We supply small print and gift shops that put customers' pictures on coated mugs. They need a bench press that heat-prints two mugs at a time, and we expect to sell 1,000 a year.

1. Two stations. One operator loads, closes, heats and times each independently of the other.
2. The mugs are straight porcelain, 80 mm across (±1 mm between batches), 95 mm high and about 350 g, with a handle up to 12 mm thick. A mug goes in with its transfer taped on, with at least 3 mm to spare on the diameter.
3. The print is 190 mm round the mug by 80 mm high. All of it gets heat and at least 0.5 bar of pressure. The operator can adjust the pressure from outside.
4. Each station is closed with one hand, with no more than 80 N, and stays shut by itself. The press stands free and is not bolted down.
5. Temperature can be set up to 200 °C and time up to 10 minutes. Timing starts when the station closes, and its end is shown. With a warm heater, a print takes at most 8 minutes.
6. It runs from one earthed 230 V socket through the customer's own C13 lead and draws at most 3 A in all. Metal that can be touched is earthed.
7. The space is 350 mm wide and 600 mm deep to the wall, under a shelf 420 mm above the bench. Whatever moves stays inside it.
8. Mass is at most 15 kg, so that one person can place it.
9. It works all day in rooms up to 35 °C.
10. Heaters wear out. Changing one takes no more than eight screws and a plug, without opening the electrical housing.

The maker builds light bench equipment. It cuts, folds, machines and welds metal, and assembles. Its suppliers offer sand, die and investment castings, forgings, extrusions, plastic and rubber mouldings, circuit boards, plating, painting and catalogue parts.

---

## A print that goes three quarters round

A print 190 mm long on an 80 mm mug covers 190/251 of the circumference, or 272°. The mug's handle interrupts the rest. Two rigid heated half-shells would be durable, but a shell bored for 80 mm touches a 79 mm mug only along a strip. I therefore use a bought silicone sponge sleeve on a spring-steel band and pull its two ends together like a band clamp.

The band is 271 mm long. Locked, it lies at a radius of 47.5 mm, so it wraps 271/(2π × 47.5), or 327°, and squeezes the 10 mm sponge by 2.5 mm. Pressure is tension/(radius × height). For 0.5 bar the 114 mm high band needs 0.05 × 47.5 × 114 = 270 N.

## Upright mugs between hinged jaws

A mug lying on its side also fits the width, but its weight does not locate it along the sleeve. An upright mug stands on its own foot. It rests on a bought knob, normally 22 mm above the base, so the mug lies wholly inside the sleeve.

Each station has a fixed front jaw and a rear jaw on an upright inboard hinge. The gap for the mug's handle faces outboard. Three screws and a strip hold each end of the sleeve to a jaw. The closing force acts 55 mm from the hinge and the band pulls at 104 mm, so 270 N in the band needs about 510 N behind the jaw. I design for 1,000 N, which gives about 1 bar.

## Locking 1,000 N with one hand

The rear jaw needs 16 mm of push. A screw with a 5 mm lead takes more than three turns per mug and has no definite closed position to start a timer. A plain lever with a 59° swing needs a 16 mm short arm. At 269 mm to the grip that is 1,000 × 16/269 = 60 N, and it still needs a latch.

A toggle removes the latch. A 25 mm crank and 38 mm links drive a 16 mm plunger. The crank lands on its casting 2 mm below the line of centres, which is 4.6° past centre, and the load then holds it there. Even if the full 1,000 N were present 20° before centre, the hand would feel only 1,000 × 25 × 0.56/269 = 52 N, before friction.

The plunger carries a bought 32 mm ball on an M10 stud. The ball runs in a greased groove on the rear jaw. Turning the stud moves the ball 1.5 mm a turn, with about 5 mm of range back and 9 mm forward. A mug 1 mm smaller needs 3.14 mm less band, or 3.14 × 55/104 = 1.66 mm at the ball, just over one turn.

The lever rod is 10 mm S355 steel. Its weakest place is the end of its M10 thread: 80 N × 133 mm/53 mm³ = 200 MPa, against a yield of 355. Fatigue there and at the weld is still to be worked out.

## A base that may bend, but not weigh more

The jaws push forward and the toggles push back, 62 mm above the middle of the base plate. With both stations locked, the bending stress across the row of air slots is 2 × 1,000 × 62/(241.5 × 6²/6) = 86 MPa in 6 mm S235. I estimate about 174 MPa at the worst hole edge. The adjuster still needs a stop that keeps it from setting more than 1,000 N.

The plate also gives: an estimated 1.5 mm at the ball, and 2.1 mm with both stations locked. An 8 mm plate would be stiffer but adds 1.7 kg, which takes the press to 15.5 kg. I keep 6 mm and let the adjuster take up the bend.

A 50 × 30 × 4 box tube lifts both toggles, so that the plungers run 85 mm above the bench, close to the sleeves' mid-height of 87 mm. Long M5 screws clamp toggle, tube and base together.

A pull on a lever tips the hot press towards the operator. With the front feet under the plate's front corners, the rear feet would lift at a level pull of 13.5 × 9.81 × 170/352 = 64 N, under the 80 N allowed. Two tongues, cut in one with the plate, therefore carry the front feet 80 mm further forward. If the whole press rests on them, each bears 68 N at 60 mm from its root, or 68 × 60/(44 × 6²/6) = 15 MPa.

## Heat, mains and a moving lever in one box

Warming a 350 g mug by 180 K takes about 57 kJ. A 280 W heater supplies that in 3.4 minutes before losses. Two heaters draw 560/230 = 2.4 A.

The box stands behind the jaws with both controllers on its sloping front. The levers pass through 14 mm slots, so each circuit board is shut inside its own case. Its triac loses about 1.3 W. On a 32 K/W heat sink it runs some 43 K above the air in the case, which I estimate at 53 °C in a 35 °C room. The head of the plunger's link pin presses a microswitch, which starts the timer.

A four-pin heater plug would leave the sleeve's steel band without an earth wire, and the rear jaw would rely on that band. The plug therefore has a fifth pin, with an earth wire to the band, and a flexible earth wire joins each rear jaw to the base.

## Processes for a thousand presses

- **Jaws:** one aluminium extrusion serves all four, sawn, milled, drilled and anodised.
- **Pressure blocks:** a grooved extrusion, rolled to a hoop and sawn.
- **Toggle bodies:** sand-cast ductile iron with 2° draft, milled only where something fits or lands.
- **Base, links and lever heads:** laser-cut, with the accurate holes drilled or reamed.
- **Box, cover, brackets and channels:** 1.2 and 2 mm sheet, folded.
- **Plungers and pins:** turned.
- **Handles and cases:** injection moulded, which asks for draft and cored sections.
- **Feet and keypads:** compression-moulded silicone; the hot jaws warm the base that the feet are screwed to.

Heaters, knobs, balls, switches, connectors, inlet and fasteners are bought.

## Building from the base upward

The stops' nuts are pressed into the base and the riser is laid on it. The toggles are screwed through the riser, then the switches and terminal block go on. The box body follows with its inlet, then the cover with both finished controllers. Next come the adjusters, balls and mug stops. The jaws arrive as hinged pairs with their heaters. Each pair is set down with its rear jaw swung back until the ball lies in its groove, then screwed from below, and the rear jaw's earth wire is screwed to the base. Heater leads, channels, feet and handles come last, before the earth and insulation tests.

## Check against the brief

1. **Two independent stations:** met in function. Locking one bends the base by an estimated 0.6 mm more at the other's ball, which eases its pressure slightly.
2. **Mug fit:** met. Set for an 80 mm mug, the open sleeve takes 83.9 mm; set for 81 mm, it opens about 1 mm further. Locked, the strip screws leave about 19 mm for the mug's handle, and about 16 mm when set for a 79 mm mug.
3. **Print area and pressure:** the area is met, with 327° of wrap and 100 mm of heated height. Adjustment from outside is met. The 0.5 bar depends on the sponge and on friction, which slackens the band towards its middle. It is to be tested there, with both stations locked.
4. **Closing:** self-locking is met. Hand force is estimated at 52 N and is to be tested. Free standing is not shown yet: the rear feet lift at a level pull of about 13.8 × 9.81 × 245/352 = 94 N, but with the lever fully back, a pull square to it lifts them at 135 × 245/582 = 57 N. The hand force there must prove lower, or the lever must start more upright. At a level 80 N the feet need a friction of 80/135 = 0.59 not to slide, which is to be tested.
5. **Temperature and time:** a microswitch is there to start the timer. Its trip point, the setting ranges, the signal at the end, holding 200 °C and printing within 8 minutes are to be tested.
6. **Supply:** met, 2.4 A through a C14 inlet. Earthing is drawn with the plug's fifth pin for the heater's band and a flexible wire for the rear jaw. Both are to be tested, the jaw's wire also after an endurance run. The levers and plungers rely on their moving fits, and each needs a wire or a proven path.
7. **Space:** met. It is 300 mm wide, 590 mm deep with the levers back, and 365 mm high at the top of their swing.
8. **Mass:** met as drawn, 13.8 kg.
9. **Room at 35 °C:** the triac is estimated at 96 °C against 125 allowed; to be tested.
10. **Heater change:** met. Six strip screws and the plug come out, and so do the screws of the channel that clamps the lead. Four of these would make ten in all, so each channel has two, one on each side at its middle, which gives 6 + 2 = 8. Its grip on the lead is to be tested. The housing stays shut.

Two weak spots remain. The phenolic ball sees an estimated 190 MPa in its groove, about what such mouldings bear even cold, so ball and groove must be redesigned. Only the sleeve's own spring opens the jaw; its force when hot must be worked out, and no return spring is in the model yet. Both need an endurance test. The bare hot jaws also need a guard or a warning.

design.py (build123d, millimetres) builds the pieces and their assembly, and ends with product, the parts list, where each made piece names the folder of its shop programs. Its other words: bodies: what moves as one, the first standing still; joins: how the copies of a body hold; joints: a tree, each at 0 in the pose drawn; stops: copies that meet at the end of a range; loops: pins that close a linkage; followers: pushed along until they touch; cables: drawn only; order: each copy with the way it comes from, and how far; show: about six seconds of the product at work; yearly: how many are made in a year; spec: the ratings, loads, sizes and flows of such a product; turn: leaves its place by turning. Part 1 of 2:

FILE: design.py
"""Twin mug heat transfer press: two toggle-driven pairs of jaws on one base, with a shared control box."""
from math import asin, atan2, cos, degrees, radians, sin, sqrt, tan

from build123d import *


SIDES = (-1, 1)  # left and right station
UP = (Align.CENTER, Align.CENTER, Align.MIN)
DOWN = (Align.CENTER, Align.CENTER, Align.MAX)
CLEAR = {3: 3.4, 4: 4.5, 5: 5.5, 6: 6.6}  # clearance holes by thread
PITCH = {3: 0.5, 4: 0.7, 5: 0.8, 6: 1, 8: 1.25, 10: 1.5}

# Base and feet
BASE_W, BASE_D, BASE_T, BASE_R = 300, 350, 6, 20
FOOT_X, FOOT_Y, FOOT_H, FOOT_TOP, FOOT_SOLE = 128, 155, 20, 36, 29
FOOT_FLOOR, FOOT_RECESS = 4, 16
TOE_W, TOE_L, TOE_ROOT = 44, 80, 10  # tongues that carry the front feet forward, so that a pull on a lever does not tip the press
FEET = [(s * FOOT_X, y) for s in SIDES for y in (-FOOT_Y - TOE_L, FOOT_Y)]
DECK = FOOT_H + BASE_T
LEAD_X, LEAD_Y, LEAD_HOLE = 126, -32, 20
OPENING_D, OPENING_R, OPENING_A = 24, 38, -62  # under each heater for its lead, and clear of the foot
VENTS, VENT_PITCH, VENT_W, VENT_L, VENT_Y = 9, 13, 6.5, 42, 68  # cooling air for the controllers
PLUG_L, CONDUIT_D, CONDUIT_R, CONDUIT_PITCH, CONDUIT_Y = 29, 10.5, 17, 2.5, LEAD_Y + 4
RUN_R, RUN_RISE, RUN_GRIP = 14, 60, 0.3  # the conduit's bends under the base, and how far the channel squeezes it
CHANNEL_L, CHANNEL_W, CHANNEL_IN, CHANNEL_LIP = 72, 16, CONDUIT_D - RUN_GRIP, 13
CHANNEL_HOLES = [(s * 15, 0) for s in SIDES]  # only two, as they come out with the heater

# Jaws; angles count from the middle of the gap for the mug's handle
JAW_X, JAW_Y, JAW_TURN = 77, -108, 5
JAW_IN, JAW_OUT, JAW_H, JAW_EDGE = 51, 61, 122, 1
JAW_MID, JAW_WALL = (JAW_IN + JAW_OUT) / 2, JAW_OUT - JAW_IN
JAW_END, JAW_OPEN = 16, 17  # locked, the strips' screws stand 19 apart, clear of the mug's handle
LUG_H, LUG_PLAY, JAW_LIFT = 15, 0.2, 1.5
NOTCH = JAW_WALL / 2 + 0.5
JAW_SCREWS, JAW_THREAD = (25, 84, 150), 13
HINGE_D, HINGE_L, HINGE_HEAD, HINGE_HEAD_H = 5, 28, 8, 2
HINGE_TIGHT, HINGE_PLAY, HINGE_DEPTH = 0.025, 0.08, 16
STRIP_L, STRIP_T, STRIP_PITCH, STRIP_THREAD = 114, 1.5, 38, 10
STRIP_Z = JAW_H - STRIP_L / 2
STRIP_HOLES = (-STRIP_PITCH, 0, STRIP_PITCH)
BLOCK_T, BLOCK_H, BLOCK_FROM, BLOCK_TO, BLOCK_SCREWS = 8, 25, 49, 119, (98, 113)  # the screws lie beyond the ball's travel
TRACK_R, TRACK_DEPTH = 17, 3  # the greased groove in which the ball bears
CSK_D, CSK_SUNK = 9.4, 0.2  # for ISO 10642 M4

# Heater: silicone sponge on a spring-steel band 271 long, which opens to over 83; locked, it squeezes the sponge by a quarter on a mug of 80
HEATER_H, PAD_T, BAND_T = 114, 10, 0.3  # its track covers the upper 100, where the mug stands
BAND_AT, BAND_SIDE, BAND_SWEEP = 50.3, 38, 44  # radius at its ends; radius and angle of its flanks

# Mug stop: a mug 95 high that stands on it lies wholly in the heater
STOP_D, STOP_H, STOP_HEAD, STOP_HUB, STOP_LIFT, STOP_STUD = 32, 20, 9, 14, 2, 20
STOP_NUT_D, STOP_NUT_H, STOP_NUT_HOLE, STOP_NUT_SHANK, STOP_NUT_TIGHT = 12.7, 5.5, 10.5, 1.4, 0.09  # self-clinching lock nut M8, pressed in before coating

# Control box
SHEET_T, BEND_R, FLANGE = 1.2, 1.2, 14
FRONT_FLANGE, PAINT_ROOM = 10, 0.3  # the front flanges clear the sockets' nuts in any position
BOX_FRONT, BOX_BACK, KNEE_H, BOX_H, SLOPE = 29, BASE_D / 2, 104, 153, 22.5
SHOULDER_Y = BOX_FRONT + (BOX_H - KNEE_H) / tan(radians(SLOPE))
SLOPE_PLANE = Plane((0, BOX_FRONT, KNEE_H), (1, 0, 0), (0, -sin(radians(SLOPE)), cos(radians(SLOPE))))
TOGGLE_X, AXIS_Z, PLUNGER_HOLE = 83, 85, 28
SLOT_W, SLOT_END = 14, 99
EDGE_X, TOP_SCREW_Y, SLOT_SCREW, SLOPE_SCREW = 143, 169, 12, 66
TOP_SCREWS = [(s * x, TOP_SCREW_Y) for s in SIDES for x in (TOGGLE_X - SLOT_SCREW, TOGGLE_X + SLOT_SCREW, EDGE_X)]
BODY_SCREWS = [(s * x, y) for s in SIDES for x, y in ((EDGE_X, 45), (EDGE_X, 125), (45, TOP_SCREW_Y - 2))]
COVER_SCREWS = [(s * 75, BOX_FRONT + 8) for s in SIDES]
PILOT_D, TAPPING_CLEAR, LIP_W = 2.7, 4, 240
SOCKET_Z, SOCKET_D, SOCKET_FLAT = 48, 16, 7  # GX16 five-pin connector, keyed by its flat
INLET_W, INLET_H, INLET_Z = 47, 27.5, 100  # IEC 60320 C14 inlet with fuse and switch
BOOT_FROM, BOOT_TO, BOOT_WALL, BOOT_HOLE, BOOT_STRETCH = 8, 42, 2, 8, 2  # the inlet's insulating boot
EARTH_X, EARTH_Z, COVER_EARTH_Y = 45, (90, 70), BOX_FRONT + 8  # earth studs in the back wall and in the cover's lip
BASE_EARTH, RISER_EARTH = (0, 97), (34, 141)  # earth screws
JAW_EARTH, JAW_EARTH_Z, JAW_EARTH_SUNK, WIRE_EARTH = 130, 20, 0.3, (45, 9)  # each rear jaw's earth wire: angle, height and depth of its seat on the jaw, and its screw in the base
TAG_L, TAG_T, WASHER_T = 16, 0.8, 0.5
LOOM_Y, LOOM_Z = 76, DECK + 3  # where the wires pass under the toggles

# Controller
PANEL_X, PANEL_UP = 73, 50
BEZEL_W, BEZEL_H, BEZEL_T, BEZEL_R = 128, 80, 2.5, 5
OVERLAY_W, OVERLAY_H, OVERLAY_T, OVERLAY_R, FILM_T = 120, 73, 0.4, 3, 0.1
CASE_W, CASE_H, CASE_DEPTH, CASE_WALL, CASE_PLAY = 114, 74, 24, 2.2, 0.3
TRAY_DEPTH, TRAY_WALL, POST_D, POST_BORE, POST_FLOOR = 9, 1.8, 8, 5.2, 3  # the case's back
RELIEF_W, RELIEF_DEPTH = 10, 1  # in the back's rim, over the stub of the case's gate
TRAY_VENTS, TRAY_PITCH, TRAY_VENT, WIRE_SLOT = 9, 7, (2, 40), (4, 20)
CLIP_Y, CLIP_W, CLIP_L, CLIP_SLOT, BARB = 15, 10, 15, 3, 1.1
VIEW_W, VIEW_H, DISPLAY_Y = 37, 12, 21
DISPLAY_W, DISPLAY_H, DISPLAY_T = 40.2, 12.8, 7
KEY_SIZE, KEY_PITCH, KEY_Y, KEY_DOME, KEY_PLAY = 11.5, 18, -25, 0.5, 0.3
KEYS = [((k - 1.5) * KEY_PITCH, KEY_Y) for k in range(4)]
LAMP_X, LAMP_PITCH, LAMP_D, LAMP_LIFT = 25.5, 6, 3, 2.4
LAMPS = [(s * LAMP_X, DISPLAY_Y + (1.5 - k) * LAMP_PITCH) for s in SIDES for k in range(4)] + [(KEYS[0][0], -14)]
BOARD_W, BOARD_H, BOARD_T, BOARD_GAP, BOARD_HOLE = 106, 67, 1.6, 5.5, 2.7
BOSSES = [(s * 48.5, t * 29) for s in SIDES for t in SIDES]
MAINS_PLUG, SIGNAL_PLUG = (46.5, 12), (-48, -10)  # connectors on the back of the board; the mains plug overhangs its header toward -x
TRIAC_AT, TAB_BACK, TAB_T, TAB_HOLE_Z = (34, -10), 3.15, 1.3, 16.3  # TO-220, upright on the back of the board
SINK_W, SINK_D, SINK_H, SINK_T, SINK_TOP = 13.2, 6.4, 19, 1.3, TAB_HOLE_Z + 4  # its heat sink stands clear of the board and of the mains plug
TACT_H, TACT_GAP = 4.3, 0.2  # height of the switches under the keys, and the gap over them

# Toggle, all of it inside the box
RISER_L, RISER_W, RISER_H, RISER_WALL, RISER_R, RISER_Y = 224, 50, 30, 4, 6, 130
RISER_TOP = DECK + RISER_H
PIVOT_Y, AXIS_H = 150, AXIS_Z - RISER_TOP
BOLT_D, BOLTS = 5, [(s * 22, t * 14) for s in SIDES for t in SIDES]
RISER_SCREWS = [(s * TOGGLE_X + x, RISER_Y + y) for s in SIDES for x, y in BOLTS]  # through toggles and riser into the base
PAD_W, PAD_H, SPOT_D, SPOT_H, DRAFT = 58, 9, 10, 7, 2
BED_W, BED_DROP, BED_BACK, BARREL_FROM, BARREL_L, EAR_R, EARS_W = 26, 11, 20, -116, 38, 10, 22
LANDING_FROM, LANDING_TO, CHEEK_CUT, BED_STOCK = -36, -16, 10, 1.5
CRANK, LINK, CRANK_OPEN, EYE_R, HEEL = 25, 38, 54, 9, 13
HEAD_T, LINK_T, LINK_W, LINK_BOW, SIDE_PLAY = 8, 4, 14, 5, 0.5
PIN_D, PIN_PLAY, PIN_HEAD, PIN_HEAD_H, GROOVE_D, CLIP_T = 6, 0.05, 10, 6, 5, 0.7  # groove for DIN 6799 5
PLUNGER_D, PLUNGER_PLAY, PLUNGER_L, TANG_L, TANG_EYE, PLUNGER_THREAD = 16, 0.06, 86, 17, 8, 26
OVER_CENTRE = degrees(asin((BED_DROP - EYE_R) / CRANK))
SWING = CRANK_OPEN + OVER_CENTRE
CRANK_PIN = (PIVOT_Y - CRANK * cos(radians(CRANK_OPEN)), AXIS_Z + CRANK * sin(radians(CRANK_OPEN)))
LINK_A = degrees(asin((CRANK_PIN[1] - AXIS_Z) / LINK))
WRIST_Y = CRANK_PIN[0] - LINK * cos(radians(LINK_A))
STROKE = WRIST_Y - (PIVOT_Y - CRANK - LINK)
NOSE_Y = WRIST_Y + TANG_EYE - PLUNGER_L
BRACKET_X, BRACKET_T, BRACKET_W, BRACKET_STEP, BRACKET_HOLES = 37, 2, 30, 103, [(s * 8, 120) for s in SIDES]
BRACKET_SLIDE = 5  # sets where the switch trips
SWITCH_Y, SWITCH_T, SWITCH_HOLES = 67.5, 10.3, [(-11.1, 5.15), (11.1, -5.15)]  # V3 microswitch
SWITCH_X = -SWITCH_HOLES[0][0]  # its hole at the hinge lies in the middle of the bracket
SWITCH_HINGE, ROLLER_AT, ROLLER_D = (-8, 10), (34 - SWITCH_X, 16), 4.8  # the long lever's roller stands 34 from that hole
SHELF_Z, SHELF_W, SHELF_D = AXIS_Z - SWITCH_T / 2, 54, 22

# Lever, handle and adjuster
ROD_D, ROD_LEAN, ROD_BEND, ROD_R = 10, 37, 12, 80
ROD_START, ROD_KNEE, ROD_UPPER, ROD_THREAD, TAIL_L, TAIL_W = 36, 68, 101, 32, 56, 20
NUT_H, COLLAR_D, COLLAR_H = 8.4, 15, 4
INSERT_D, INSERT_L, INSERT_THREAD, ROD_IN = 19, 27, 21, 18
GRIP_W, GRIP_TOP, GRIP_T, GRIP_EDGE, GRIP_BAR, NECK_D = 120, 126, 20, 7, 15, 27
GRIP_HIP, GRIP_NECK, GRIP_VEE, FINGER_PITCH, FINGER_LOW, FINGER_HIGH = 65, 41, 53, 23, 100.5, 107
GRIP_WALL, GRIP_RIB = 3.2, 2  # cored from behind
BALL_D, BALL_FLAT, BALL_THREAD, ADJUSTER_L = 32, 13, 15, 55


def radial(r, angle):
    return Vector(r, 0).rotate(Axis.Z, angle)


def station(side):
    return Pos(side * JAW_X, JAW_Y, DECK) * Rot(0, 0, 90 - side * (90 - JAW_TURN))


def swung(side, angle=JAW_OPEN):
    return station(side) * Pos(-JAW_MID, 0) * Rot(0, 0, side * angle) * Pos(JAW_MID, 0)


def on_deck(side, r, angle):
    return (station(side) * Pos(radial(r, side * angle))).position


RUN = on_deck(1, OPENING_R, OPENING_A) - (LEAD_X, CONDUIT_Y, DECK)  # the lead's way under the base


def run_place(side):
    """Under the base, where the conduit comes down; it runs along -y."""
    return Pos(side * LEAD_X, CONDUIT_Y, FOOT_H) * Rot(0, 0, side * degrees(atan2(RUN.X, -RUN.Y)))


def channel_place(side):
    return run_place(side) * Pos(0, -RUN.length / 2)


REAR_AXIS = swung(1).position
BALL_Y = REAR_AXIS.Y + sqrt((JAW_OUT + BLOCK_T + BALL_D / 2) ** 2 - (TOGGLE_X - REAR_AXIS.X) ** 2)


def folded(points, t=SHEET_T, r=BEND_R):
    """Section of a folded sheet, from the corners of its middle line."""
    with BuildSketch() as section:
        with BuildLine():
            FilletPolyline(*points, radius=r + t / 2)
        trace(line_width=t)
    return section.sketch


def rounded(corners):
    """A face from corners (x, y, radius)."""
    with BuildSketch() as shape:
        Polygon(*[c[:2] for c in corners], align=None)
        for x, y, r in corners:
            if r:
                fillet(shape.vertices().sort_by_distance((x, y, 0))[0], r)
    return shape.sketch


def core(d):
    return round(d - PITCH[d] + 0.01, 1)


def drilled(d, depth):
    return depth + 3 * PITCH[d]


def tapped(d, depth):
    """A blind thread, and its drilled hole beyond."""
    Hole(d / 2, depth)
    Hole(core(d) / 2, drilled(d, depth))


def symmetric(half):
    return half + [(-x, y, r) for x, y, r in reversed(half) if x]


# ---------------------------------------------------------------- base

def base_holes():
    """(x, y, diameter, tapped) of the drilled holes."""
    holes = [(x, y, 6, True) for x, y in FEET]
    holes += [(x, y, BOLT_D, True) for x, y in RISER_SCREWS] + [(*BASE_EARTH, 4, True)]
    holes += [(x, y, CLEAR[4], False) for x, y in BODY_SCREWS + COVER_SCREWS]
    for s in SIDES:
        holes += [(s * WIRE_EARTH[0], WIRE_EARTH[1], 4, True)]
        holes += [(s * JAW_X, JAW_Y, STOP_NUT_HOLE, False), (*tuple(on_deck(s, JAW_MID, 180))[:2], HINGE_HEAD + 0.5, False)]
        holes += [(*tuple(on_deck(s, JAW_MID, -a))[:2], CLEAR[5], False) for a in JAW_SCREWS]
        holes += [(*tuple((channel_place(s) * Pos(x, y)).position)[:2], 3, True) for x, y in CHANNEL_HOLES]
    return holes


def make_base():
    with BuildPart() as base:
        with BuildSketch():
            add(rounded(symmetric([(BASE_W / 2 - TOE_W, -BASE_D / 2, TOE_ROOT), (BASE_W / 2 - TOE_W, -BASE_D / 2 - TOE_L, BASE_R),
                                   (BASE_W / 2, -BASE_D / 2 - TOE_L, BASE_R), (BASE_W / 2, BASE_D / 2, 2)])))
            for s in SIDES:
                with Locations((s * LEAD_X, LEAD_Y)):
                    Circle(LEAD_HOLE / 2, mode=Mode.SUBTRACT)
                with Locations(tuple(on_deck(s, OPENING_R, OPENING_A))[:2]):
                    Circle(OPENING_D / 2, mode=Mode.SUBTRACT)
            with Locations((0, VENT_Y)), GridLocations(VENT_PITCH, 0, VENTS, 1):
                SlotOverall(VENT_L, VENT_W, rotation=90, mode=Mode.SUBTRACT)
            for x, y, d, _ in base_holes():
                with Locations((x, y)):
                    Circle(d / 2, mode=Mode.SUBTRACT)
        extrude(amount=BASE_T)
    return base.part


def make_foot():
    with BuildPart() as foot:
        with BuildSketch(Plane.XZ):
            add(rounded([(CLEAR[6] / 2, FOOT_H, 0), (CLEAR[6] / 2, FOOT_H - FOOT_FLOOR, 0), (FOOT_RECESS / 2, FOOT_H - FOOT_FLOOR, 1),
                         (FOOT_RECESS / 2 + 1, 0, 1), (FOOT_SOLE / 2, 0, 2), (FOOT_TOP / 2, FOOT_H, 0)]))
        revolve(axis=Axis.Z)
    return foot.part


def make_channel():
    """A hat section that clamps the conduit against the base."""
    w, t = CHANNEL_W / 2 + SHEET_T / 2, SHEET_T / 2
    half = [(w, -CHANNEL_IN - t), (w, -t), (w + CHANNEL_LIP - 2, -t)]
    with BuildPart() as channel:
        with BuildSketch(Plane.XZ):
            add(folded([(-x, z) for x, z in reversed(half)] + half))
        extrude(amount=CHANNEL_L / 2, both=True)
        with Locations(*CHANNEL_HOLES):
            Hole(CLEAR[3] / 2)
    return channel.part


def riser_holes():
    """(x, y, thread) in the top wall."""
    return [(s * BRACKET_X + x, y - RISER_Y, 4) for s in SIDES for x, y in BRACKET_HOLES] + [(0, 0, 3), (RISER_EARTH[0], RISER_EARTH[1] - RISER_Y, 4)]


def make_riser():
    with BuildPart() as riser:
        with BuildSketch(Plane.YZ):
            RectangleRounded(RISER_W, RISER_H, RISER_R)
            RectangleRounded(RISER_W - 2 * RISER_WALL, RISER_H - 2 * RISER_WALL, RISER_R - RISER_WALL, mode=Mode.SUBTRACT)
        extrude(amount=RISER_L / 2, both=True)
        for x, y, d in riser_holes():
            with Locations((x, y)):
                Cylinder(d / 2, RISER_H, align=UP, mode=Mode.SUBTRACT)
        with Locations(*[(x, y - RISER_Y) for x, y in RISER_SCREWS]):
            Hole(CLEAR[BOLT_D] / 2)
    return riser.part


# ---------------------------------------------------------------- jaws and heater

def jaw_section(way):
    """One extrusion serves all four jaws. The hinge lies at -x, and the shell on the side of y that `way` gives."""
    with BuildSketch() as section:
        with BuildLine():
            CenterArc((0, 0), JAW_MID, way * JAW_END, way * (180 - JAW_END))
        trace(line_width=JAW_WALL)
        with Locations((-JAW_MID, 0)):
            Circle(JAW_WALL / 2)
    return section.sketch


def jaw_end(way, z):
    """On the end face that takes the heater, z pointing out of the metal."""
    return Location(Plane(radial(JAW_MID, way * JAW_END) + (0, 0, z), (0, 0, 1), radial(1, way * (JAW_END - 90))))


def block_seat(way, angle, r=JAW_IN):
    """Inside a rear jaw, at a screw of the pressure block, z pointing to the mug."""
    return Location(Plane(radial(r, way * angle) + (0, 0, AXIS_Z - DECK), (0, 0, 1), radial(-1, way * angle)))


def earth_seat(way):
    """Outside a rear jaw, z pointing out of the metal; the earth tag there points away from the hinge."""
    out = radial(1, way * JAW_EARTH)
    return Location(Plane(radial(JAW_OUT - JAW_EARTH_SUNK, way * JAW_EARTH) + (0, 0, JAW_EARTH_Z), (0, 0, 1), out)) * Rot(0, 0, 90 - 90 * way)


def jaw_shell(way, bottom):
    with BuildPart() as shell:
        with BuildSketch(Plane.XY.offset(bottom)):
            add(jaw_section(way))
        extrude(amount=JAW_H - bottom)
        chamfer(shell.edges().group_by(Axis.Z)[-1].filter_by(GeomType.CIRCLE), JAW_EDGE)
        with Locations(*[jaw_end(way, STRIP_Z + z) for z in STRIP_HOLES]):
            tapped(4, STRIP_THREAD)
    return shell.part


def make_front_jaw(side):
    with BuildPart() as jaw:
        add(jaw_shell(-side, 0))
        with Locations((-JAW_MID, 0, LUG_H)):
            Box(2 * JAW_WALL, 2 * NOTCH, JAW_H - 2 * LUG_H, align=UP, mode=Mode.SUBTRACT)
        with Locations((-JAW_MID, 0)):
            Hole(HINGE_D / 2, JAW_H)
        with Locations(*[radial(JAW_MID, -side * a) for a in JAW_SCREWS]):
            tapped(5, JAW_THREAD)
    return jaw.part


def make_rear_jaw(side):
    with BuildPart() as jaw:
        add(jaw_shell(side, JAW_LIFT))
        with Locations((-JAW_MID, 0, 0), (-JAW_MID, 0, JAW_H)):
            Box(2 * JAW_WALL, 2 * NOTCH, 2 * (LUG_H + LUG_PLAY), mode=Mode.SUBTRACT)
            Hole(HINGE_D / 2, LUG_H + HINGE_DEPTH)
        with Locations(*[block_seat(side, a) for a in BLOCK_SCREWS]):
            CounterSinkHole(CLEAR[4] / 2, CSK_D / 2, JAW_WALL + 1, 90)
        with Locations(earth_seat(side)):
            Hole(2, JAW_WALL + 1)
            Cylinder(SPOT_D / 2, 1, align=UP, mode=Mode.SUBTRACT)
    return jaw.part


def make_hinge_pin():
    """Knurled and tight in the lug, free in the knuckle."""
    tight, free = (HINGE_D + HINGE_TIGHT) / 2, (HINGE_D - HINGE_PLAY) / 2
    with BuildPart() as pin:
        Cylinder(HINGE_HEAD / 2, HINGE_HEAD_H, align=UP)
        Cylinder(tight, LUG_H - 1, align=DOWN)
        Cylinder(free, HINGE_L, align=DOWN)
        chamfer(pin.edges().group_by(Axis.Z)[0] + pin.edges().group_by(Axis.Z)[-1], 0.5)
    return pin.part


def make_block():
    """The groove hugs the ball, and spreads its 1000 N to under 190 MPa."""
    with BuildPart() as block:
        with BuildSketch(Plane.XZ):
            with Locations((JAW_OUT, 0)):
                Rectangle(BLOCK_T + TRACK_DEPTH, BLOCK_H, align=(Align.MIN, Align.CENTER))
            with Locations((JAW_OUT + BLOCK_T + TRACK_R, 0)):
                Circle(TRACK_R, mode=Mode.SUBTRACT)
        revolve(axis=Axis.Z, revolution_arc=BLOCK_TO - BLOCK_FROM)
        with Locations(*[Plane(radial(JAW_OUT, a - BLOCK_FROM), z_dir=radial(1, a - BLOCK_FROM)) for a in BLOCK_SCREWS]):
            Hole(2, BLOCK_T + 1)
    return block.part

def make_strip():
    with BuildPart() as strip:
        with BuildSketch():
            RectangleRounded(STRIP_L, JAW_WALL, 1)
            with Locations(*[(x, 0) for x in STRIP_HOLES]):
                Circle(CLEAR[4] / 2, mode=Mode.SUBTRACT)
        extrude(amount=STRIP_T)
    return strip.part


HEATER_END = Rot(0, 0, JAW_OPEN / 2) * Pos(JAW_MID, 0) * Rot(0, 0, JAW_END)  # a jaw's end face, seen from the hinge


def make_heater_half():
    """The heater is one bought sleeve that bends opposite the gap: this is the half that goes with one jaw.
    Its spring-steel backing, earthed through the plug, ends in a flange and springs the rear jaw open."""
    at = lambda u, w: (HEATER_END * Pos(u, w)).position
    middle, lead, rest = BAND_AT - PAD_T / 2, 1.5, 180 - JAW_OPEN / 2 - JAW_END - BAND_SWEEP
    with BuildPart() as half:
        with BuildSketch():
            with BuildLine():
                end = Line(at(middle, -BAND_T), at(middle, lead))
                flank = JernArc(end @ 1, end % 1, BAND_SIDE - PAD_T / 2, BAND_SWEEP)
                JernArc(flank @ 1, flank % 1, (flank @ 1).Y / sin(radians(rest)), rest)
            trace(line_width=PAD_T)
            with Locations(HEATER_END * Pos(JAW_OUT, 0)):
                Rectangle(JAW_OUT - middle, BAND_T, align=Align.MAX)
        extrude(amount=HEATER_H / 2, dir=(0, 0, 1), both=True)
        with BuildSketch(Plane(HEATER_END * Pos(JAW_MID, 0) * Rot(90, 0, 0))):
            with Locations(*[(0, z) for z in STRIP_HOLES]):
                SlotCenterToCenter(2 * STRIP_Z - JAW_H, CLEAR[4], rotation=90)
        extrude(amount=1, both=True, mode=Mode.SUBTRACT)
    return half.part

def make_mug_stop():
    """Six-lobed knob on an M8 stud."""
    with BuildPart() as knob:
        with BuildSketch(Plane.XY.offset(STOP_H)):
            Circle(STOP_D / 2)
            with PolarLocations(STOP_D / 2 + 4, 6):
                Circle(7.5, mode=Mode.SUBTRACT)
        extrude(amount=-STOP_HEAD)
        Cylinder(STOP_HUB / 2, STOP_H, align=UP)
        Cylinder(4, STOP_STUD, align=DOWN)
    return knob.part


def make_stop_nut():
    """Its crimped thread grips the stud, so that the stop is set from above and stays."""
    with BuildPart() as lock:
        add(turned([(STOP_NUT_D, -STOP_NUT_H, 0), (STOP_NUT_HOLE + STOP_NUT_TIGHT, 0, STOP_NUT_SHANK)]))
        Hole(4)
    return lock.part


# ---------------------------------------------------------------- control box

def flange(start, end, inward, width=FLANGE):
    """An inward flange on the edge of a wall, from start to end on the wall's outer face."""
    along, outer = Vector(end) - Vector(start), BEND_R + SHEET_T / 2
    with BuildPart() as lip:
        with BuildSketch(Plane(start, Vector(inward).cross(along), along)):
            add(folded([(-1, SHEET_T / 2), (outer, SHEET_T / 2), (outer, width)]))
        extrude(amount=along.length)
    return lip.part


def make_box_body():
    w, t, edge = BASE_W / 2, SHEET_T, BEND_R + SHEET_T
    top, back, front = BOX_H - t, BOX_BACK - edge, BOX_FRONT + t + edge
    knee = KNEE_H - (t + edge) * tan(radians(45 - SLOPE / 2))
    shoulder = (SHOULDER_Y + (t + edge) * tan(radians(SLOPE / 2)), top - edge)
    with BuildPart() as body:
        with BuildSketch(Plane.YZ.offset(w)):
            Polygon((front, edge), (back, edge), (back, top - edge), (back - t, top - edge), (back - t, top), (shoulder[0] + t, top),
                    (shoulder[0] + t, shoulder[1]), shoulder, (front, knee), align=None)
        extrude(amount=-t)
        for a, b, width in (((front, edge), (back - t, edge), FLANGE), (shoulder, (front, knee), FLANGE), ((front, knee), (front, edge), FRONT_FLANGE)):
            add(flange((w, *a), (w, *b), (-1, 0, 0), width))
        mirror(about=Plane.YZ)
        with BuildSketch(Plane.XY.offset(edge)):
            add(folded([(s * (w - t / 2), y) for s, y in ((-1, back - 1), (-1, BOX_BACK - t / 2), (1, BOX_BACK - t / 2), (1, back - 1))]))
        extrude(amount=top - 2 * edge, dir=(0, 0, 1))
        add(flange((LIP_W / 2, BOX_BACK, edge), (-LIP_W / 2, BOX_BACK, edge), (0, -1, 0)))
        add(flange((edge - w, BOX_BACK, top - edge), (w - edge, BOX_BACK, top - edge), (0, -1, 0)))
        with BuildSketch(Plane.XZ.offset(-BOX_BACK)):
            with Locations(*[(s * TOGGLE_X, BOX_H) for s in SIDES]):
                SlotOverall(2 * (BOX_H + DECK - AXIS_Z), SLOT_W, rotation=90)
        extrude(amount=FLANGE + 1, mode=Mode.SUBTRACT)
        with Locations(*[(x, y, top) for x, y in TOP_SCREWS], *[(x, y, 0) for x, y in BODY_SCREWS], *[SLOPE_PLANE * Pos(s * EDGE_X, SLOPE_SCREW) for s in SIDES]):
            Hole(PILOT_D / 2, 3)
        with BuildSketch(Plane.XZ.offset(-BOX_BACK)):
            with Locations((0, INLET_Z - DECK)):
                RectangleRounded(INLET_W + PAINT_ROOM, INLET_H + PAINT_ROOM, 1)
            with Locations(*[(EARTH_X, z - DECK) for z in EARTH_Z]):
                Circle(2)
        extrude(amount=t, mode=Mode.SUBTRACT)
    return body.part


def make_cover():
    t = SHEET_T / 2
    line = [(BOX_FRONT + FLANGE, t), (BOX_FRONT + t, t), (BOX_FRONT + t, KNEE_H - t * tan(radians(45 - SLOPE / 2))),
            (SHOULDER_Y + t * tan(radians(SLOPE / 2)), BOX_H - t), (BOX_BACK, BOX_H - t)]
    with BuildPart() as cover:
        with BuildSketch(Plane.YZ):
            add(folded(line))
        extrude(amount=BASE_W / 2, both=True)
        with Locations(*[(s * BASE_W / 2, BOX_FRONT, 0) for s in SIDES]):  # the lip stops short of the body's flanges
            Box(2 * (FLANGE + 1), 3 * FLANGE, 2 * (BEND_R + SHEET_T), mode=Mode.SUBTRACT)
        with BuildSketch(SLOPE_PLANE):
            with Locations(*[(s * PANEL_X, PANEL_UP) for s in SIDES]):
                RectangleRounded(CASE_W + 2 * CASE_PLAY, CASE_H + 2 * CASE_PLAY, 2)
            with Locations(*[(s * TOGGLE_X, SLOT_END + BOX_H / 2) for s in SIDES]):
                SlotOverall(BOX_H, SLOT_W, rotation=90)
            with Locations(*[(s * EDGE_X, SLOPE_SCREW) for s in SIDES]):
                Circle(TAPPING_CLEAR / 2)
        extrude(amount=-FLANGE, mode=Mode.SUBTRACT)
        with BuildSketch(Plane.XZ.offset(-BOX_FRONT)):
            with Locations(*[(s * TOGGLE_X, AXIS_Z - DECK) for s in SIDES]):
                Circle(PLUNGER_HOLE / 2)
            with Locations(*[(s * LEAD_X, SOCKET_Z - DECK) for s in SIDES]):
                Circle(SOCKET_D / 2 + 0.1)
                with Locations((0, SOCKET_FLAT + 0.1)):
                    Rectangle(SOCKET_D, 2, align=(Align.CENTER, Align.MIN), mode=Mode.SUBTRACT)
        extrude(amount=-SHEET_T, mode=Mode.SUBTRACT)
        with Locations(*[(x, y, BOX_H) for x, y in TOP_SCREWS]):
            Hole(TAPPING_CLEAR / 2, 2)
        with Locations(*COVER_SCREWS):
            Hole(PILOT_D / 2, 2)
        with Locations((EARTH_X, COVER_EARTH_Y)):
            Hole(2, 2)
    return cover.part


# ---------------------------------------------------------------- controller

def key_shapes(play=0):
    """The round power key and three square ones."""
    with BuildSketch() as keys:
        with Locations(KEYS[0]):
            Circle(KEY_SIZE / 2 + play)
        with Locations(*KEYS[1:]):
            RectangleRounded(KEY_SIZE + 2 * play, KEY_SIZE + 2 * play, 1 + play)
    return keys.sketch


CLIPS = [Pos(s * CASE_W / 2, t * CLIP_Y) * Rot(0, 0, 90 - 90 * s) for s in SIDES for t in SIDES]
CLIP_TOP = -SHEET_T - PAINT_ROOM


def clip_room():
    """What frees a clip: a window over it, hidden by the overlay, and a slot on each side."""
    with BuildPart() as room:
        with Locations((-0.75, 0, CLIP_TOP)):
            Box(CASE_WALL + 2, CLIP_W + 2 * CLIP_SLOT, BEZEL_T - CLIP_TOP, align=UP)
        with BuildSketch(Plane.XY.offset(CLIP_TOP)):
            with GridLocations(0, CLIP_W + CLIP_SLOT, 1, 2), Locations((-0.75, 0)):
                Rectangle(CASE_WALL + 2, CLIP_SLOT)
        extrude(amount=-CLIP_L, taper=1)
    return room.part


def make_case():
    with BuildPart() as case:
        with BuildSketch():
            RectangleRounded(CASE_W, CASE_H, 3)
        extrude(amount=-CASE_DEPTH, taper=0.6)
        with BuildSketch(Plane.XY.offset(-CASE_DEPTH)):
            grown = 2 * CASE_DEPTH * tan(radians(0.6)) - 2 * CASE_WALL
            RectangleRounded(CASE_W + grown, CASE_H + grown, 1.3)
        extrude(amount=CASE_DEPTH, taper=0.6, mode=Mode.SUBTRACT)
        with BuildSketch():
            RectangleRounded(BEZEL_W, BEZEL_H, BEZEL_R)
        extrude(amount=BEZEL_T)
        fillet(case.edges().group_by(Axis.Z)[-1], 1)
        with BuildSketch(Plane.XY.offset(BEZEL_T)):
            RectangleRounded(OVERLAY_W + 0.4, OVERLAY_H + 0.4, OVERLAY_R + 0.2)
        extrude(amount=-OVERLAY_T - FILM_T, mode=Mode.SUBTRACT)
        with BuildSketch():
            add(key_shapes(KEY_PLAY))
            with Locations((0, DISPLAY_Y)):
                Rectangle(DISPLAY_W + 0.6, DISPLAY_H + 0.6)
            with Locations(*LAMPS):
                Circle(LAMP_D / 2 + 0.1)
        extrude(amount=BEZEL_T, mode=Mode.SUBTRACT)
        with Locations(*BOSSES):
            Cone(2.5, 2.6, BOARD_GAP, align=DOWN)
            with Locations((0, 0, -BOARD_GAP)):
                Cone(0.9, 0.83, BOARD_GAP + 0.4, align=UP, mode=Mode.SUBTRACT)
        with Locations(*CLIPS):
            add(clip_room(), mode=Mode.SUBTRACT)
        for clip in CLIPS:
            with BuildSketch(Plane(clip * Rot(90, 0, 0))):
                Polygon((-0.5, CLIP_TOP), (-0.5, CLIP_TOP - 8), (BARB, CLIP_TOP - 0.6), (BARB, CLIP_TOP), align=None)
            extrude(amount=CLIP_W / 2 - 1, both=True)
    return case.part


TRAY_TOP, BOARD_BACK = -CASE_DEPTH - CASE_PLAY, -BOARD_GAP - BOARD_T
TRAY_BOTTOM = TRAY_TOP - TRAY_DEPTH


def post_bores():
    with BuildPart() as bores:
        with Locations(*[(x, y, TRAY_BOTTOM) for x, y in BOSSES]):
            Cone(POST_BORE / 2 + 0.3, POST_BORE / 2, BOARD_BACK - POST_FLOOR - TRAY_BOTTOM, align=UP)
            Cylinder(BOARD_HOLE / 2, BOARD_BACK - TRAY_BOTTOM, align=UP)
    return bores.part


def tray_room():
    with BuildPart() as room:
        with BuildSketch(Plane.XY.offset(TRAY_TOP)):
            RectangleRounded(CASE_W - 2 * (CASE_PLAY + TRAY_WALL), CASE_H - 2 * (CASE_PLAY + TRAY_WALL), 1.2)
        extrude(amount=TRAY_WALL - TRAY_DEPTH, taper=1)
        fillet(room.edges().group_by(Axis.Z)[0], 0.7)
    return room.part


def gate_relief():
    """Notches both long rims, so that the stub is clear whichever way round the back lies."""
    with BuildPart() as relief:
        with BuildSketch(Plane.XY.offset(TRAY_TOP)):
            Rectangle(RELIEF_W, CASE_H + 2)
        extrude(amount=-RELIEF_DEPTH, taper=15)
    return relief.part


def make_case_back():
    """Shuts the board's mains side off from the lever slots; the board's screws hold it by its posts."""
    with BuildPart() as back:
        with BuildSketch(Plane.XY.offset(TRAY_TOP)):
            RectangleRounded(CASE_W - 2 * CASE_PLAY, CASE_H - 2 * CASE_PLAY, 3)
        extrude(amount=-TRAY_DEPTH, taper=1)
        fillet(back.edges().group_by(Axis.Z)[0], 2)
        add([tray_room(), gate_relief()], mode=Mode.SUBTRACT)
        with Locations(*[(x, y, TRAY_BOTTOM) for x, y in BOSSES]):
            Cone(POST_D / 2 + 0.3, POST_D / 2, BOARD_BACK - TRAY_BOTTOM, align=UP)
        add(post_bores(), mode=Mode.SUBTRACT)
        with BuildSketch(Plane.XY.offset(TRAY_BOTTOM)):
            with GridLocations(TRAY_PITCH, 0, TRAY_VENTS, 1):
                RectangleRounded(*TRAY_VENT, 0.8)
            with Locations(MAINS_PLUG, SIGNAL_PLUG):
                RectangleRounded(*WIRE_SLOT, 1.5)
        extrude(amount=TRAY_WALL, mode=Mode.SUBTRACT)
    return back.part


def make_film():
    """The closed face of the fascia: the display and lamps shine through it, and the keys are pressed through it."""
    with BuildPart() as film:
        with BuildSketch():
            RectangleRounded(OVERLAY_W, OVERLAY_H, OVERLAY_R)
        extrude(amount=FILM_T)
    return film.part


def make_overlay():
    """The adhesive spacer under the film, which leaves it free over the keys."""
    with BuildPart() as overlay:
        with BuildSketch():
            RectangleRounded(OVERLAY_W, OVERLAY_H, OVERLAY_R)
            add(key_shapes(KEY_PLAY), mode=Mode.SUBTRACT)
            with Locations((0, DISPLAY_Y)):
                RectangleRounded(VIEW_W, VIEW_H, 0.5, mode=Mode.SUBTRACT)
            with Locations(*LAMPS):
                Circle(LAMP_D / 2, mode=Mode.SUBTRACT)
        extrude(amount=OVERLAY_T)
    return overlay.part


def make_keypad():
    """Four keys on a web, whose ribs stand on the board; a pip under each key presses its switch."""
    web, wide, rise = 0.8, KEY_SIZE + 3, BEZEL_T - FILM_T - KEY_DOME
    with BuildPart() as pad:
        with Locations((0, KEY_Y)):
            Box(4 * KEY_PITCH + 2, wide, web, align=DOWN)
            with GridLocations(KEY_PITCH, 0, 5, 1):
                Box(2, wide, BOARD_GAP, align=DOWN)
        extrude(key_shapes(), rise, dir=(0, 0, 1))
        with Locations(*KEYS):
            Cylinder(2, BOARD_GAP - TACT_H - TACT_GAP, align=DOWN)
            with Locations((0, 0, rise)):
                Cone(KEY_SIZE / 2 - 0.5, 1.5, KEY_DOME, align=UP)
    return pad.part


def make_board():
    with BuildPart() as board:
        with BuildSketch():
            RectangleRounded(BOARD_W, BOARD_H, 2)
            with Locations(*BOSSES):
                Circle(BOARD_HOLE / 2, mode=Mode.SUBTRACT)
        extrude(amount=BOARD_T)
    return board.part


def make_display():
    with BuildPart() as display:
        Box(DISPLAY_W, DISPLAY_H, DISPLAY_T, align=UP)
    return display.part


def make_lamp():
    """A 3 mm LED on its spacer."""
    with BuildPart() as lamp:
        with BuildSketch(Plane.XZ):
            add(rounded([(0, 0, 0), (1.9, 0, 0), (1.9, LAMP_LIFT + 1, 0), (1.5, LAMP_LIFT + 1, 0), (1.5, LAMP_LIFT + 5.2, 1.3), (0, LAMP_LIFT + 5.2, 0)]))
        revolve(axis=Axis.Z)
    return lamp.part


def make_triac():
    """TO-220, standing on its three leads; the tab faces +y."""
    back = (Align.CENTER, Align.MAX, Align.MIN)
    with BuildPart() as triac:
        with GridLocations(2.54, 0, 3, 1):
            Box(1.3, 0.5, 3.5, align=UP)
        with Locations((0, TAB_BACK, 3.5)):
            Box(10, 4.4, 9.2, align=back)
            Box(10, TAB_T, 15.6, align=back)
        with Locations(Pos(0, TAB_BACK, TAB_HOLE_Z) * Rot(-90, 0, 0)):
            Hole(3.7 / 2)
    return triac.part


def make_heat_sink():
    """Screwed to the triac's tab on thermal paste. It is live, and the case's back shuts it in."""
    with BuildPart() as sink:
        with BuildSketch(Plane.XY.offset(SINK_TOP)), Locations((0, TAB_BACK)):
            Rectangle(SINK_W, SINK_D, align=(Align.CENTER, Align.MIN))
            with Locations((0, SINK_T)):
                Rectangle(SINK_W - 2 * SINK_T, SINK_D, align=(Align.CENTER, Align.MIN), mode=Mode.SUBTRACT)
        extrude(amount=-SINK_H)
        with Locations(Pos(0, TAB_BACK, TAB_HOLE_Z) * Rot(-90, 0, 0)):
            Hole(CLEAR[3] / 2)
    return sink.part


# ---------------------------------------------------------------- toggle and lever

def toggle_casting(stock=0):
    """Origin under the pivot; the barrel lies toward -y."""
    lean, half, bed = tan(radians(DRAFT)), BED_W / 2, AXIS_H - BED_DROP + BED_STOCK
    wide = lambda z: half + (AXIS_H - z) * lean
    barrel_to, top = BARREL_FROM + BARREL_L, AXIS_H + half + 1
    with BuildPart() as barrel:
        with BuildSketch(Plane.XZ):
            add(rounded(symmetric([(wide(-stock), -stock, 0), (wide(AXIS_H + half), AXIS_H + half, half - 0.5)])))
        extrude(amount=BOX_H, both=True)
    with BuildPart() as body:
        with BuildSketch(Plane.YZ):
            add(rounded([(BARREL_FROM - (top + stock) * lean, -stock, 0), (BED_BACK + (bed + stock) * lean, -stock, 0), (BED_BACK, bed, 2),
                         (EAR_R + 1, bed, 3), (EAR_R, AXIS_H + EAR_R, EAR_R), (-EAR_R, AXIS_H + EAR_R, EAR_R), (-EAR_R - 1, bed, 3),
                         (barrel_to + (top - bed) * lean, bed, 3), (barrel_to, top, 0), (BARREL_FROM, top, 0)]))
        extrude(amount=BED_W, both=True)
        add(barrel.part, mode=Mode.INTERSECT)
        with BuildSketch(Plane.XY.offset(-stock)):
            with Locations((0, RISER_Y - PIVOT_Y)):
                RectangleRounded(PAD_W + 2 * stock * lean, RISER_W + 2 * stock * lean, 6 + stock * lean)
        extrude(amount=PAD_H + stock, taper=DRAFT)
        roots = [e for e in body.edges().filter_by(Axis.Y).filter_by_position(Axis.Z, PAD_H - 0.1, PAD_H + 0.1) if abs(e.center().X) < BED_W]
        fillet(roots, 2)
    return body.part


def make_toggle_body():
    with BuildPart() as body:
        add(toggle_casting())
        with BuildSketch(Plane.XY.offset(AXIS_H - BED_DROP)):
            Rectangle(HEAD_T + SIDE_PLAY, -2 * LANDING_FROM)
            with GridLocations(EARS_W + CHEEK_CUT, 0, 2, 1):
                Rectangle(CHEEK_CUT, -2 * LANDING_FROM)
            with Locations((0, (LANDING_FROM + LANDING_TO) / 2)):  # the crank lands here, and the links clear it
                Rectangle(EARS_W, LANDING_TO - LANDING_FROM)
        extrude(amount=BED_W, mode=Mode.SUBTRACT)
        with Locations(Pos(0, 0, AXIS_H) * Rot(0, 90, 0)):
            Hole(PIN_D / 2, BED_W)
        with Locations(Pos(0, BARREL_FROM, AXIS_H) * Rot(90, 0, 0)):
            Hole(PLUNGER_D / 2, BARREL_L + 5)
        with Locations(*[(x, y + RISER_Y - PIVOT_Y, SPOT_H) for x, y in BOLTS]):
            Hole(CLEAR[BOLT_D] / 2, PAD_H)
            Cylinder(SPOT_D / 2, PAD_H, align=UP, mode=Mode.SUBTRACT)
    return body.part


def make_plunger():
    """Along z, nose up; M10 in the nose, a tang at the tail."""
    with BuildPart() as plunger:
        Cylinder((PLUNGER_D - PLUNGER_PLAY) / 2, PLUNGER_L, align=DOWN)
        chamfer(plunger.edges().filter_by(GeomType.CIRCLE), 0.5)
        tapped(10, PLUNGER_THREAD)
        with Locations((0, 0, -PLUNGER_L)), GridLocations(HEAD_T + PLUNGER_D, 0, 2, 1):
            Box(PLUNGER_D, PLUNGER_D, TANG_L, align=UP, mode=Mode.SUBTRACT)
        with Locations(Pos(0, 0, TANG_EYE - PLUNGER_L) * Rot(0, 90, 0)):
            Hole(PIN_D / 2, PLUNGER_D)
    return plunger.part


def make_link():
    with BuildPart() as link:
        with BuildSketch():
            with BuildLine(mode=Mode.PRIVATE):
                bow = ThreePointArc((0, 0), (LINK / 2, LINK_BOW), (LINK, 0))
            SlotArc(bow, LINK_W)
            with Locations((0, 0), (LINK, 0)):
                Circle(PIN_D / 2, mode=Mode.SUBTRACT)
        extrude(amount=LINK_T)
    return link.part


CRANK_EYE = radial(CRANK, 180 - CRANK_OPEN)
TAIL_A = 90 - ROD_LEAN - ROD_BEND


def make_lever_head():
    """The crank lands on the bed just past centre; the heel lands on it when the lever is open."""
    with BuildPart() as head:
        with BuildSketch() as outline:
            for end in (CRANK_EYE, Vector(HEEL, EYE_R - BED_DROP)):
                SlotCenterPoint(end / 2, end, 2 * EYE_R)
            with Locations(Rot(0, 0, TAIL_A)):
                add(rounded([(EYE_R / 2, -TAIL_W / 2, 0), (TAIL_L, -TAIL_W / 2, 2), (TAIL_L, -ROD_D / 2 - 0.1, 0), (ROD_START, -ROD_D / 2 - 0.1, 0),
                             (ROD_START, ROD_D / 2 + 0.1, 0), (TAIL_L, ROD_D / 2 + 0.1, 0), (TAIL_L, TAIL_W / 2, 2), (EYE_R / 2, TAIL_W / 2, 0)]))
            with Locations((0, 0), CRANK_EYE):
                Circle(PIN_D / 2, mode=Mode.SUBTRACT)
        extrude(amount=HEAD_T / 2, both=True)
    return head.part


ROD_KNEE_AT = radial(ROD_KNEE, TAIL_A)
ROD_TIP = ROD_KNEE_AT + radial(ROD_UPPER, 90 - ROD_LEAN)

def make_lever_rod():
    with BuildPart() as rod:
        with BuildLine():
            FilletPolyline(radial(ROD_START, TAIL_A), ROD_KNEE_AT, ROD_TIP, radius=ROD_R)
        with BuildSketch(Plane(radial(ROD_START, TAIL_A), z_dir=radial(1, TAIL_A))):
            Circle(ROD_D / 2)
        sweep()
    return rod.part


def make_pin(grip):
    """Pivot pin; on the plunger's pin the long head works the microswitch."""
    with BuildPart() as pin:
        Cylinder(PIN_HEAD / 2, PIN_HEAD_H, align=UP)
        Cylinder((PIN_D - PIN_PLAY) / 2, grip + 3, align=DOWN)
        chamfer(pin.edges().group_by(Axis.Z)[0] + pin.edges().group_by(Axis.Z)[-1], 0.4)
        with BuildSketch(Plane.XY.offset(-grip)):
            Circle(PIN_D)
            Circle(GROOVE_D / 2, mode=Mode.SUBTRACT)
        extrude(amount=-CLIP_T - 0.1, mode=Mode.SUBTRACT)
    return pin.part


LINK_GRIP, PIVOT_GRIP = HEAD_T + 2 * LINK_T + 2 * SIDE_PLAY, EARS_W + SIDE_PLAY


def make_link_pin():
    return make_pin(LINK_GRIP)


def make_pivot_pin():
    return make_pin(PIVOT_GRIP)


def grip_outline():
    w, inner = GRIP_W / 2, GRIP_W / 2 - GRIP_BAR
    rise = (GRIP_HIP - GRIP_NECK) / (w - NECK_D / 2)
    with BuildSketch() as loop:
        add(rounded(symmetric([(NECK_D / 2 - 5, 10, 0), (NECK_D / 2 - 0.5, GRIP_NECK, 20), (w, GRIP_HIP, 18), (w, GRIP_TOP, 18)])))
        add(rounded(symmetric([(0, GRIP_VEE, 2), (inner, GRIP_VEE + inner * rise, 8), (inner, 2 * FINGER_HIGH - FINGER_LOW, 11), (FINGER_PITCH, FINGER_LOW, 9),
                               (FINGER_PITCH / 2, FINGER_HIGH, 9), (0, FINGER_LOW, 9)])), mode=Mode.SUBTRACT)
    return loop.sketch

def grip_pockets():
    with BuildPart() as pockets:
        with BuildSketch(Plane.XY.offset(GRIP_T / 2 - GRIP_WALL)):
            add(grip_outline())
            offset(amount=-GRIP_WALL)
            Rectangle(GRIP_W, 2 * (INSERT_L + GRIP_WALL), mode=Mode.SUBTRACT)
            with Locations((0, GRIP_TOP)), GridLocations(FINGER_PITCH, 0, 3, 1):
                Rectangle(GRIP_RIB, GRIP_TOP - GRIP_HIP, mode=Mode.SUBTRACT)
            with Locations((0, FINGER_LOW), (0, GRIP_HIP + 12)):
                Rectangle(GRIP_W, GRIP_RIB, mode=Mode.SUBTRACT)
        extrude(amount=-NECK_D, taper=-0.6)
        with BuildSketch() as throat:
            with Locations((0, INSERT_L + GRIP_WALL - 0.5)):
                Trapezoid(NECK_D - 2 * GRIP_WALL, 12, 75, align=(Align.CENTER, Align.MIN))
        extrude(amount=-NECK_D, taper=-0.6)
        revolve(split(throat.sketch, Plane.YZ, mode=Mode.PRIVATE), Axis.Y)
    return pockets.part


def make_handle():
    """Flat in x, y with the neck along y; moulded over its insert."""
    with BuildPart() as handle:
        extrude(grip_outline(), GRIP_T / 2, dir=(0, 0, 1), both=True)
        fillet([e for e in handle.edges() if abs(e.center().Z) > GRIP_T / 2 - 0.1 and e.center().Y > 11], GRIP_EDGE)
        with BuildSketch():
            add(rounded([(0, 0, 0), (NECK_D / 2, 0, 3.5), (NECK_D / 2, GRIP_NECK - 7, 40), (GRIP_T / 2 - 2, GRIP_VEE - 4, 0), (0, GRIP_VEE - 4, 0)]))
        revolve(axis=Axis.Y)
        add(grip_pockets(), mode=Mode.SUBTRACT)
        with Locations(Rot(-90, 0, 0)):
            Cylinder(INSERT_D / 2, INSERT_L, align=UP, mode=Mode.SUBTRACT)
    return handle.part


def make_insert():
    """Knurled, with a blind M10 thread; its collar meets the lock nut."""
    with BuildPart() as insert:
        Cylinder(INSERT_D / 2, INSERT_L, align=DOWN)
        Cylinder(COLLAR_D / 2, COLLAR_H, align=UP)
        with Locations((0, 0, COLLAR_H)):
            tapped(ROD_D, INSERT_THREAD)
    return insert.part


def make_bracket():
    t = BRACKET_T / 2
    shelf = SHELF_Z - RISER_TOP
    with BuildPart() as bracket:
        with BuildSketch(Plane.YZ):
            add(folded([(BRACKET_HOLES[0][1] + 9, t), (BRACKET_STEP, t), (BRACKET_STEP, shelf - t), (SWITCH_Y, shelf - t)], BRACKET_T, BRACKET_T))
        extrude(amount=BRACKET_W / 2, both=True)
        with BuildSketch(Plane.XY.offset(shelf)), Locations((0, SWITCH_Y)):
            RectangleRounded(SHELF_W, SHELF_D, 2)
        extrude(amount=-BRACKET_T)
        with BuildSketch(), Locations(*BRACKET_HOLES):
            SlotCenterToCenter(BRACKET_SLIDE, CLEAR[4], rotation=90)
        extrude(amount=BRACKET_T, mode=Mode.SUBTRACT)
        with Locations(*[(s * (SWITCH_X + x), SWITCH_Y + y, shelf) for s in SIDES for x, y in SWITCH_HOLES]):
            Hole(CLEAR[3] / 2, 2 * BRACKET_T)
    return bracket.part


# ---------------------------------------------------------------- bought parts

def make_ball():
    with BuildPart() as ball:
        Sphere(BALL_D / 2)
        split(bisect_by=Plane.XY.offset(-BALL_FLAT))
        with Locations((0, 0, -BALL_FLAT)):
            Hole(5, BALL_THREAD)
    return ball.part


def make_switch():
    with BuildPart() as switch:
        with BuildSketch():
            RectangleRounded(28, 16, 2.8)
            with Locations(*SWITCH_HOLES):
                Circle(1.55, mode=Mode.SUBTRACT)
        extrude(amount=SWITCH_T / 2, both=True)
        with Locations((*SWITCH_HINGE, -4), (*SWITCH_HINGE, 4)):
            Box(4, 5, 2)
        with Locations(SWITCH_HINGE):
            Cylinder(0.7, 8)
        with Locations((-18, -3), (-18, 3)):
            Box(10, 0.5, 4.8)
    return switch.part


def make_roller_lever():
    with BuildPart() as lever:
        with BuildSketch():
            SlotCenterPoint((Vector(SWITCH_HINGE) + Vector(ROLLER_AT)) / 2, ROLLER_AT, 0.6)
            with Locations(ROLLER_AT):
                Circle(ROLLER_D / 2)
            with Locations(SWITCH_HINGE):
                Circle(1.4)
                Circle(0.75, mode=Mode.SUBTRACT)
        extrude(amount=2.9, both=True)
    return lever.part


def turned(steps):
    """A round part along z from (diameter, from, to)."""
    with BuildPart() as part:
        for d, z0, z1 in steps:
            with Locations((0, 0, z0)):
                Cylinder(d / 2, z1 - z0, align=UP)
    return part.part


def make_socket():
    """With an insulating boot over its solder cups."""
    with BuildPart() as socket:
        add(turned([(20, 0, 2), (SOCKET_D, -10, 8), (11, -22, -10)]))
        with Locations((0, SOCKET_FLAT, 0)):
            Box(SOCKET_D, 2, 10, align=(Align.CENTER, Align.MIN, Align.MAX), mode=Mode.SUBTRACT)
        with Locations((0, 0, -22)):
            Hole(4, 8)
    return socket.part


def make_plug():
    with BuildPart() as plug:
        add(turned([(19, 2, 12), (15.5, 12, 23), (12.5, 23, PLUG_L)]))
        Hole(SOCKET_D / 2, 8)
        with Locations((0, 0, PLUG_L)):
            Hole(CONDUIT_D / 2 - 1, 4)
    return plug.part


def ribbed(path, first):
    """Corrugated conduit, its ribs beginning so far along."""
    with BuildPart() as conduit:
        with BuildSketch(Plane(path @ 0, z_dir=path % 0)):
            Circle(CONDUIT_D / 2 - 1)
        sweep(path=path)
        ribs = [(first + k * CONDUIT_PITCH) / path.length for k in range(int((path.length - first - 1) / CONDUIT_PITCH) + 1)]
        with Locations(*[Plane(path @ u, z_dir=path % u) for u in ribs]):
            Cylinder(CONDUIT_D / 2, 1.4)
    return conduit.part


RUN_TOP = RUN_R - CHANNEL_IN / 2  # over the base's underside


def make_conduit():
    """The ribbed sleeve of the heater's lead, from the plug down to the base."""
    with BuildLine(Plane.YZ) as line:
        FilletPolyline((BOX_FRONT - PLUG_L + 4, SOCKET_Z), (CONDUIT_Y, SOCKET_Z), (CONDUIT_Y, FOOT_H + RUN_TOP), radius=CONDUIT_R)
    return ribbed(line.wire(), 5.5)


def make_conduit_run():
    """The same sleeve goes on through the base, along the channel, which flattens its ribs, and up into the opening under the heater."""
    with BuildLine(Plane.YZ) as line:
        CenterArc((-RUN_R, RUN_TOP), RUN_R, 0, -90)
        Line((-RUN_R, RUN_TOP - RUN_R), (OPENING_D / 2 - RUN.length, RUN_TOP - RUN_R))
        CenterArc((OPENING_D / 2 - RUN.length, RUN_TOP), RUN_R, -90, -RUN_RISE)
    with BuildPart() as run:
        add(ribbed(line.wire(), 1.2))
        split(bisect_by=Plane.XY.offset(-CHANNEL_IN))
        with Locations((0, -RUN.length / 2)):
            Box(CHANNEL_W, RUN.length - OPENING_D + 2, 1, align=UP, mode=Mode.SUBTRACT)
    return run.part


def make_inlet():
    with BuildPart() as inlet:
        Box(INLET_W + 3, INLET_H + 3, 2, align=UP)
        with BuildSketch():
            RectangleRounded(INLET_W - 0.2, INLET_H - 0.2, 1)
        extrude(amount=-20)
        for s in SIDES:
            with BuildSketch(Plane.XZ):
                Polygon(*[(s * (INLET_W / 2 + x), z + CLIP_TOP) for x, z in ((-0.5, 0), (0.6, 0), (-0.5, -6))], align=None)
            extrude(amount=4, both=True)
        with Locations((-12, 0, 2)):
            Box(17, 24.5, 17, align=DOWN, mode=Mode.SUBTRACT)
            with Locations((2, 0, -17), (-2, -7, -17), (-2, 7, -17)):
                Box(4, 2, 15, align=UP)
        with Locations((15, 0, 2)):
            Box(11, 18, 3, align=UP)
        with Locations((0, 0, -20)), GridLocations(14, 0, 3, 1):
            Box(0.8, 4.8, 7, align=DOWN)
    return inlet.part


def make_inlet_boot():
    """Stretched over the inlet's body, it covers the tabs; the wires leave by its end."""
    w, h = INLET_W - BOOT_STRETCH, INLET_H - BOOT_STRETCH
    with BuildPart() as boot:
        with BuildSketch(Plane.XY.offset(-BOOT_FROM)):
            RectangleRounded(w + 2 * BOOT_WALL, h + 2 * BOOT_WALL, 1 + BOOT_WALL)
        extrude(amount=BOOT_FROM - BOOT_TO)
        offset(amount=-BOOT_WALL, openings=boot.faces().sort_by(Axis.Z)[-1])
        Hole(BOOT_HOLE / 2, BOOT_TO)
    return boot.part
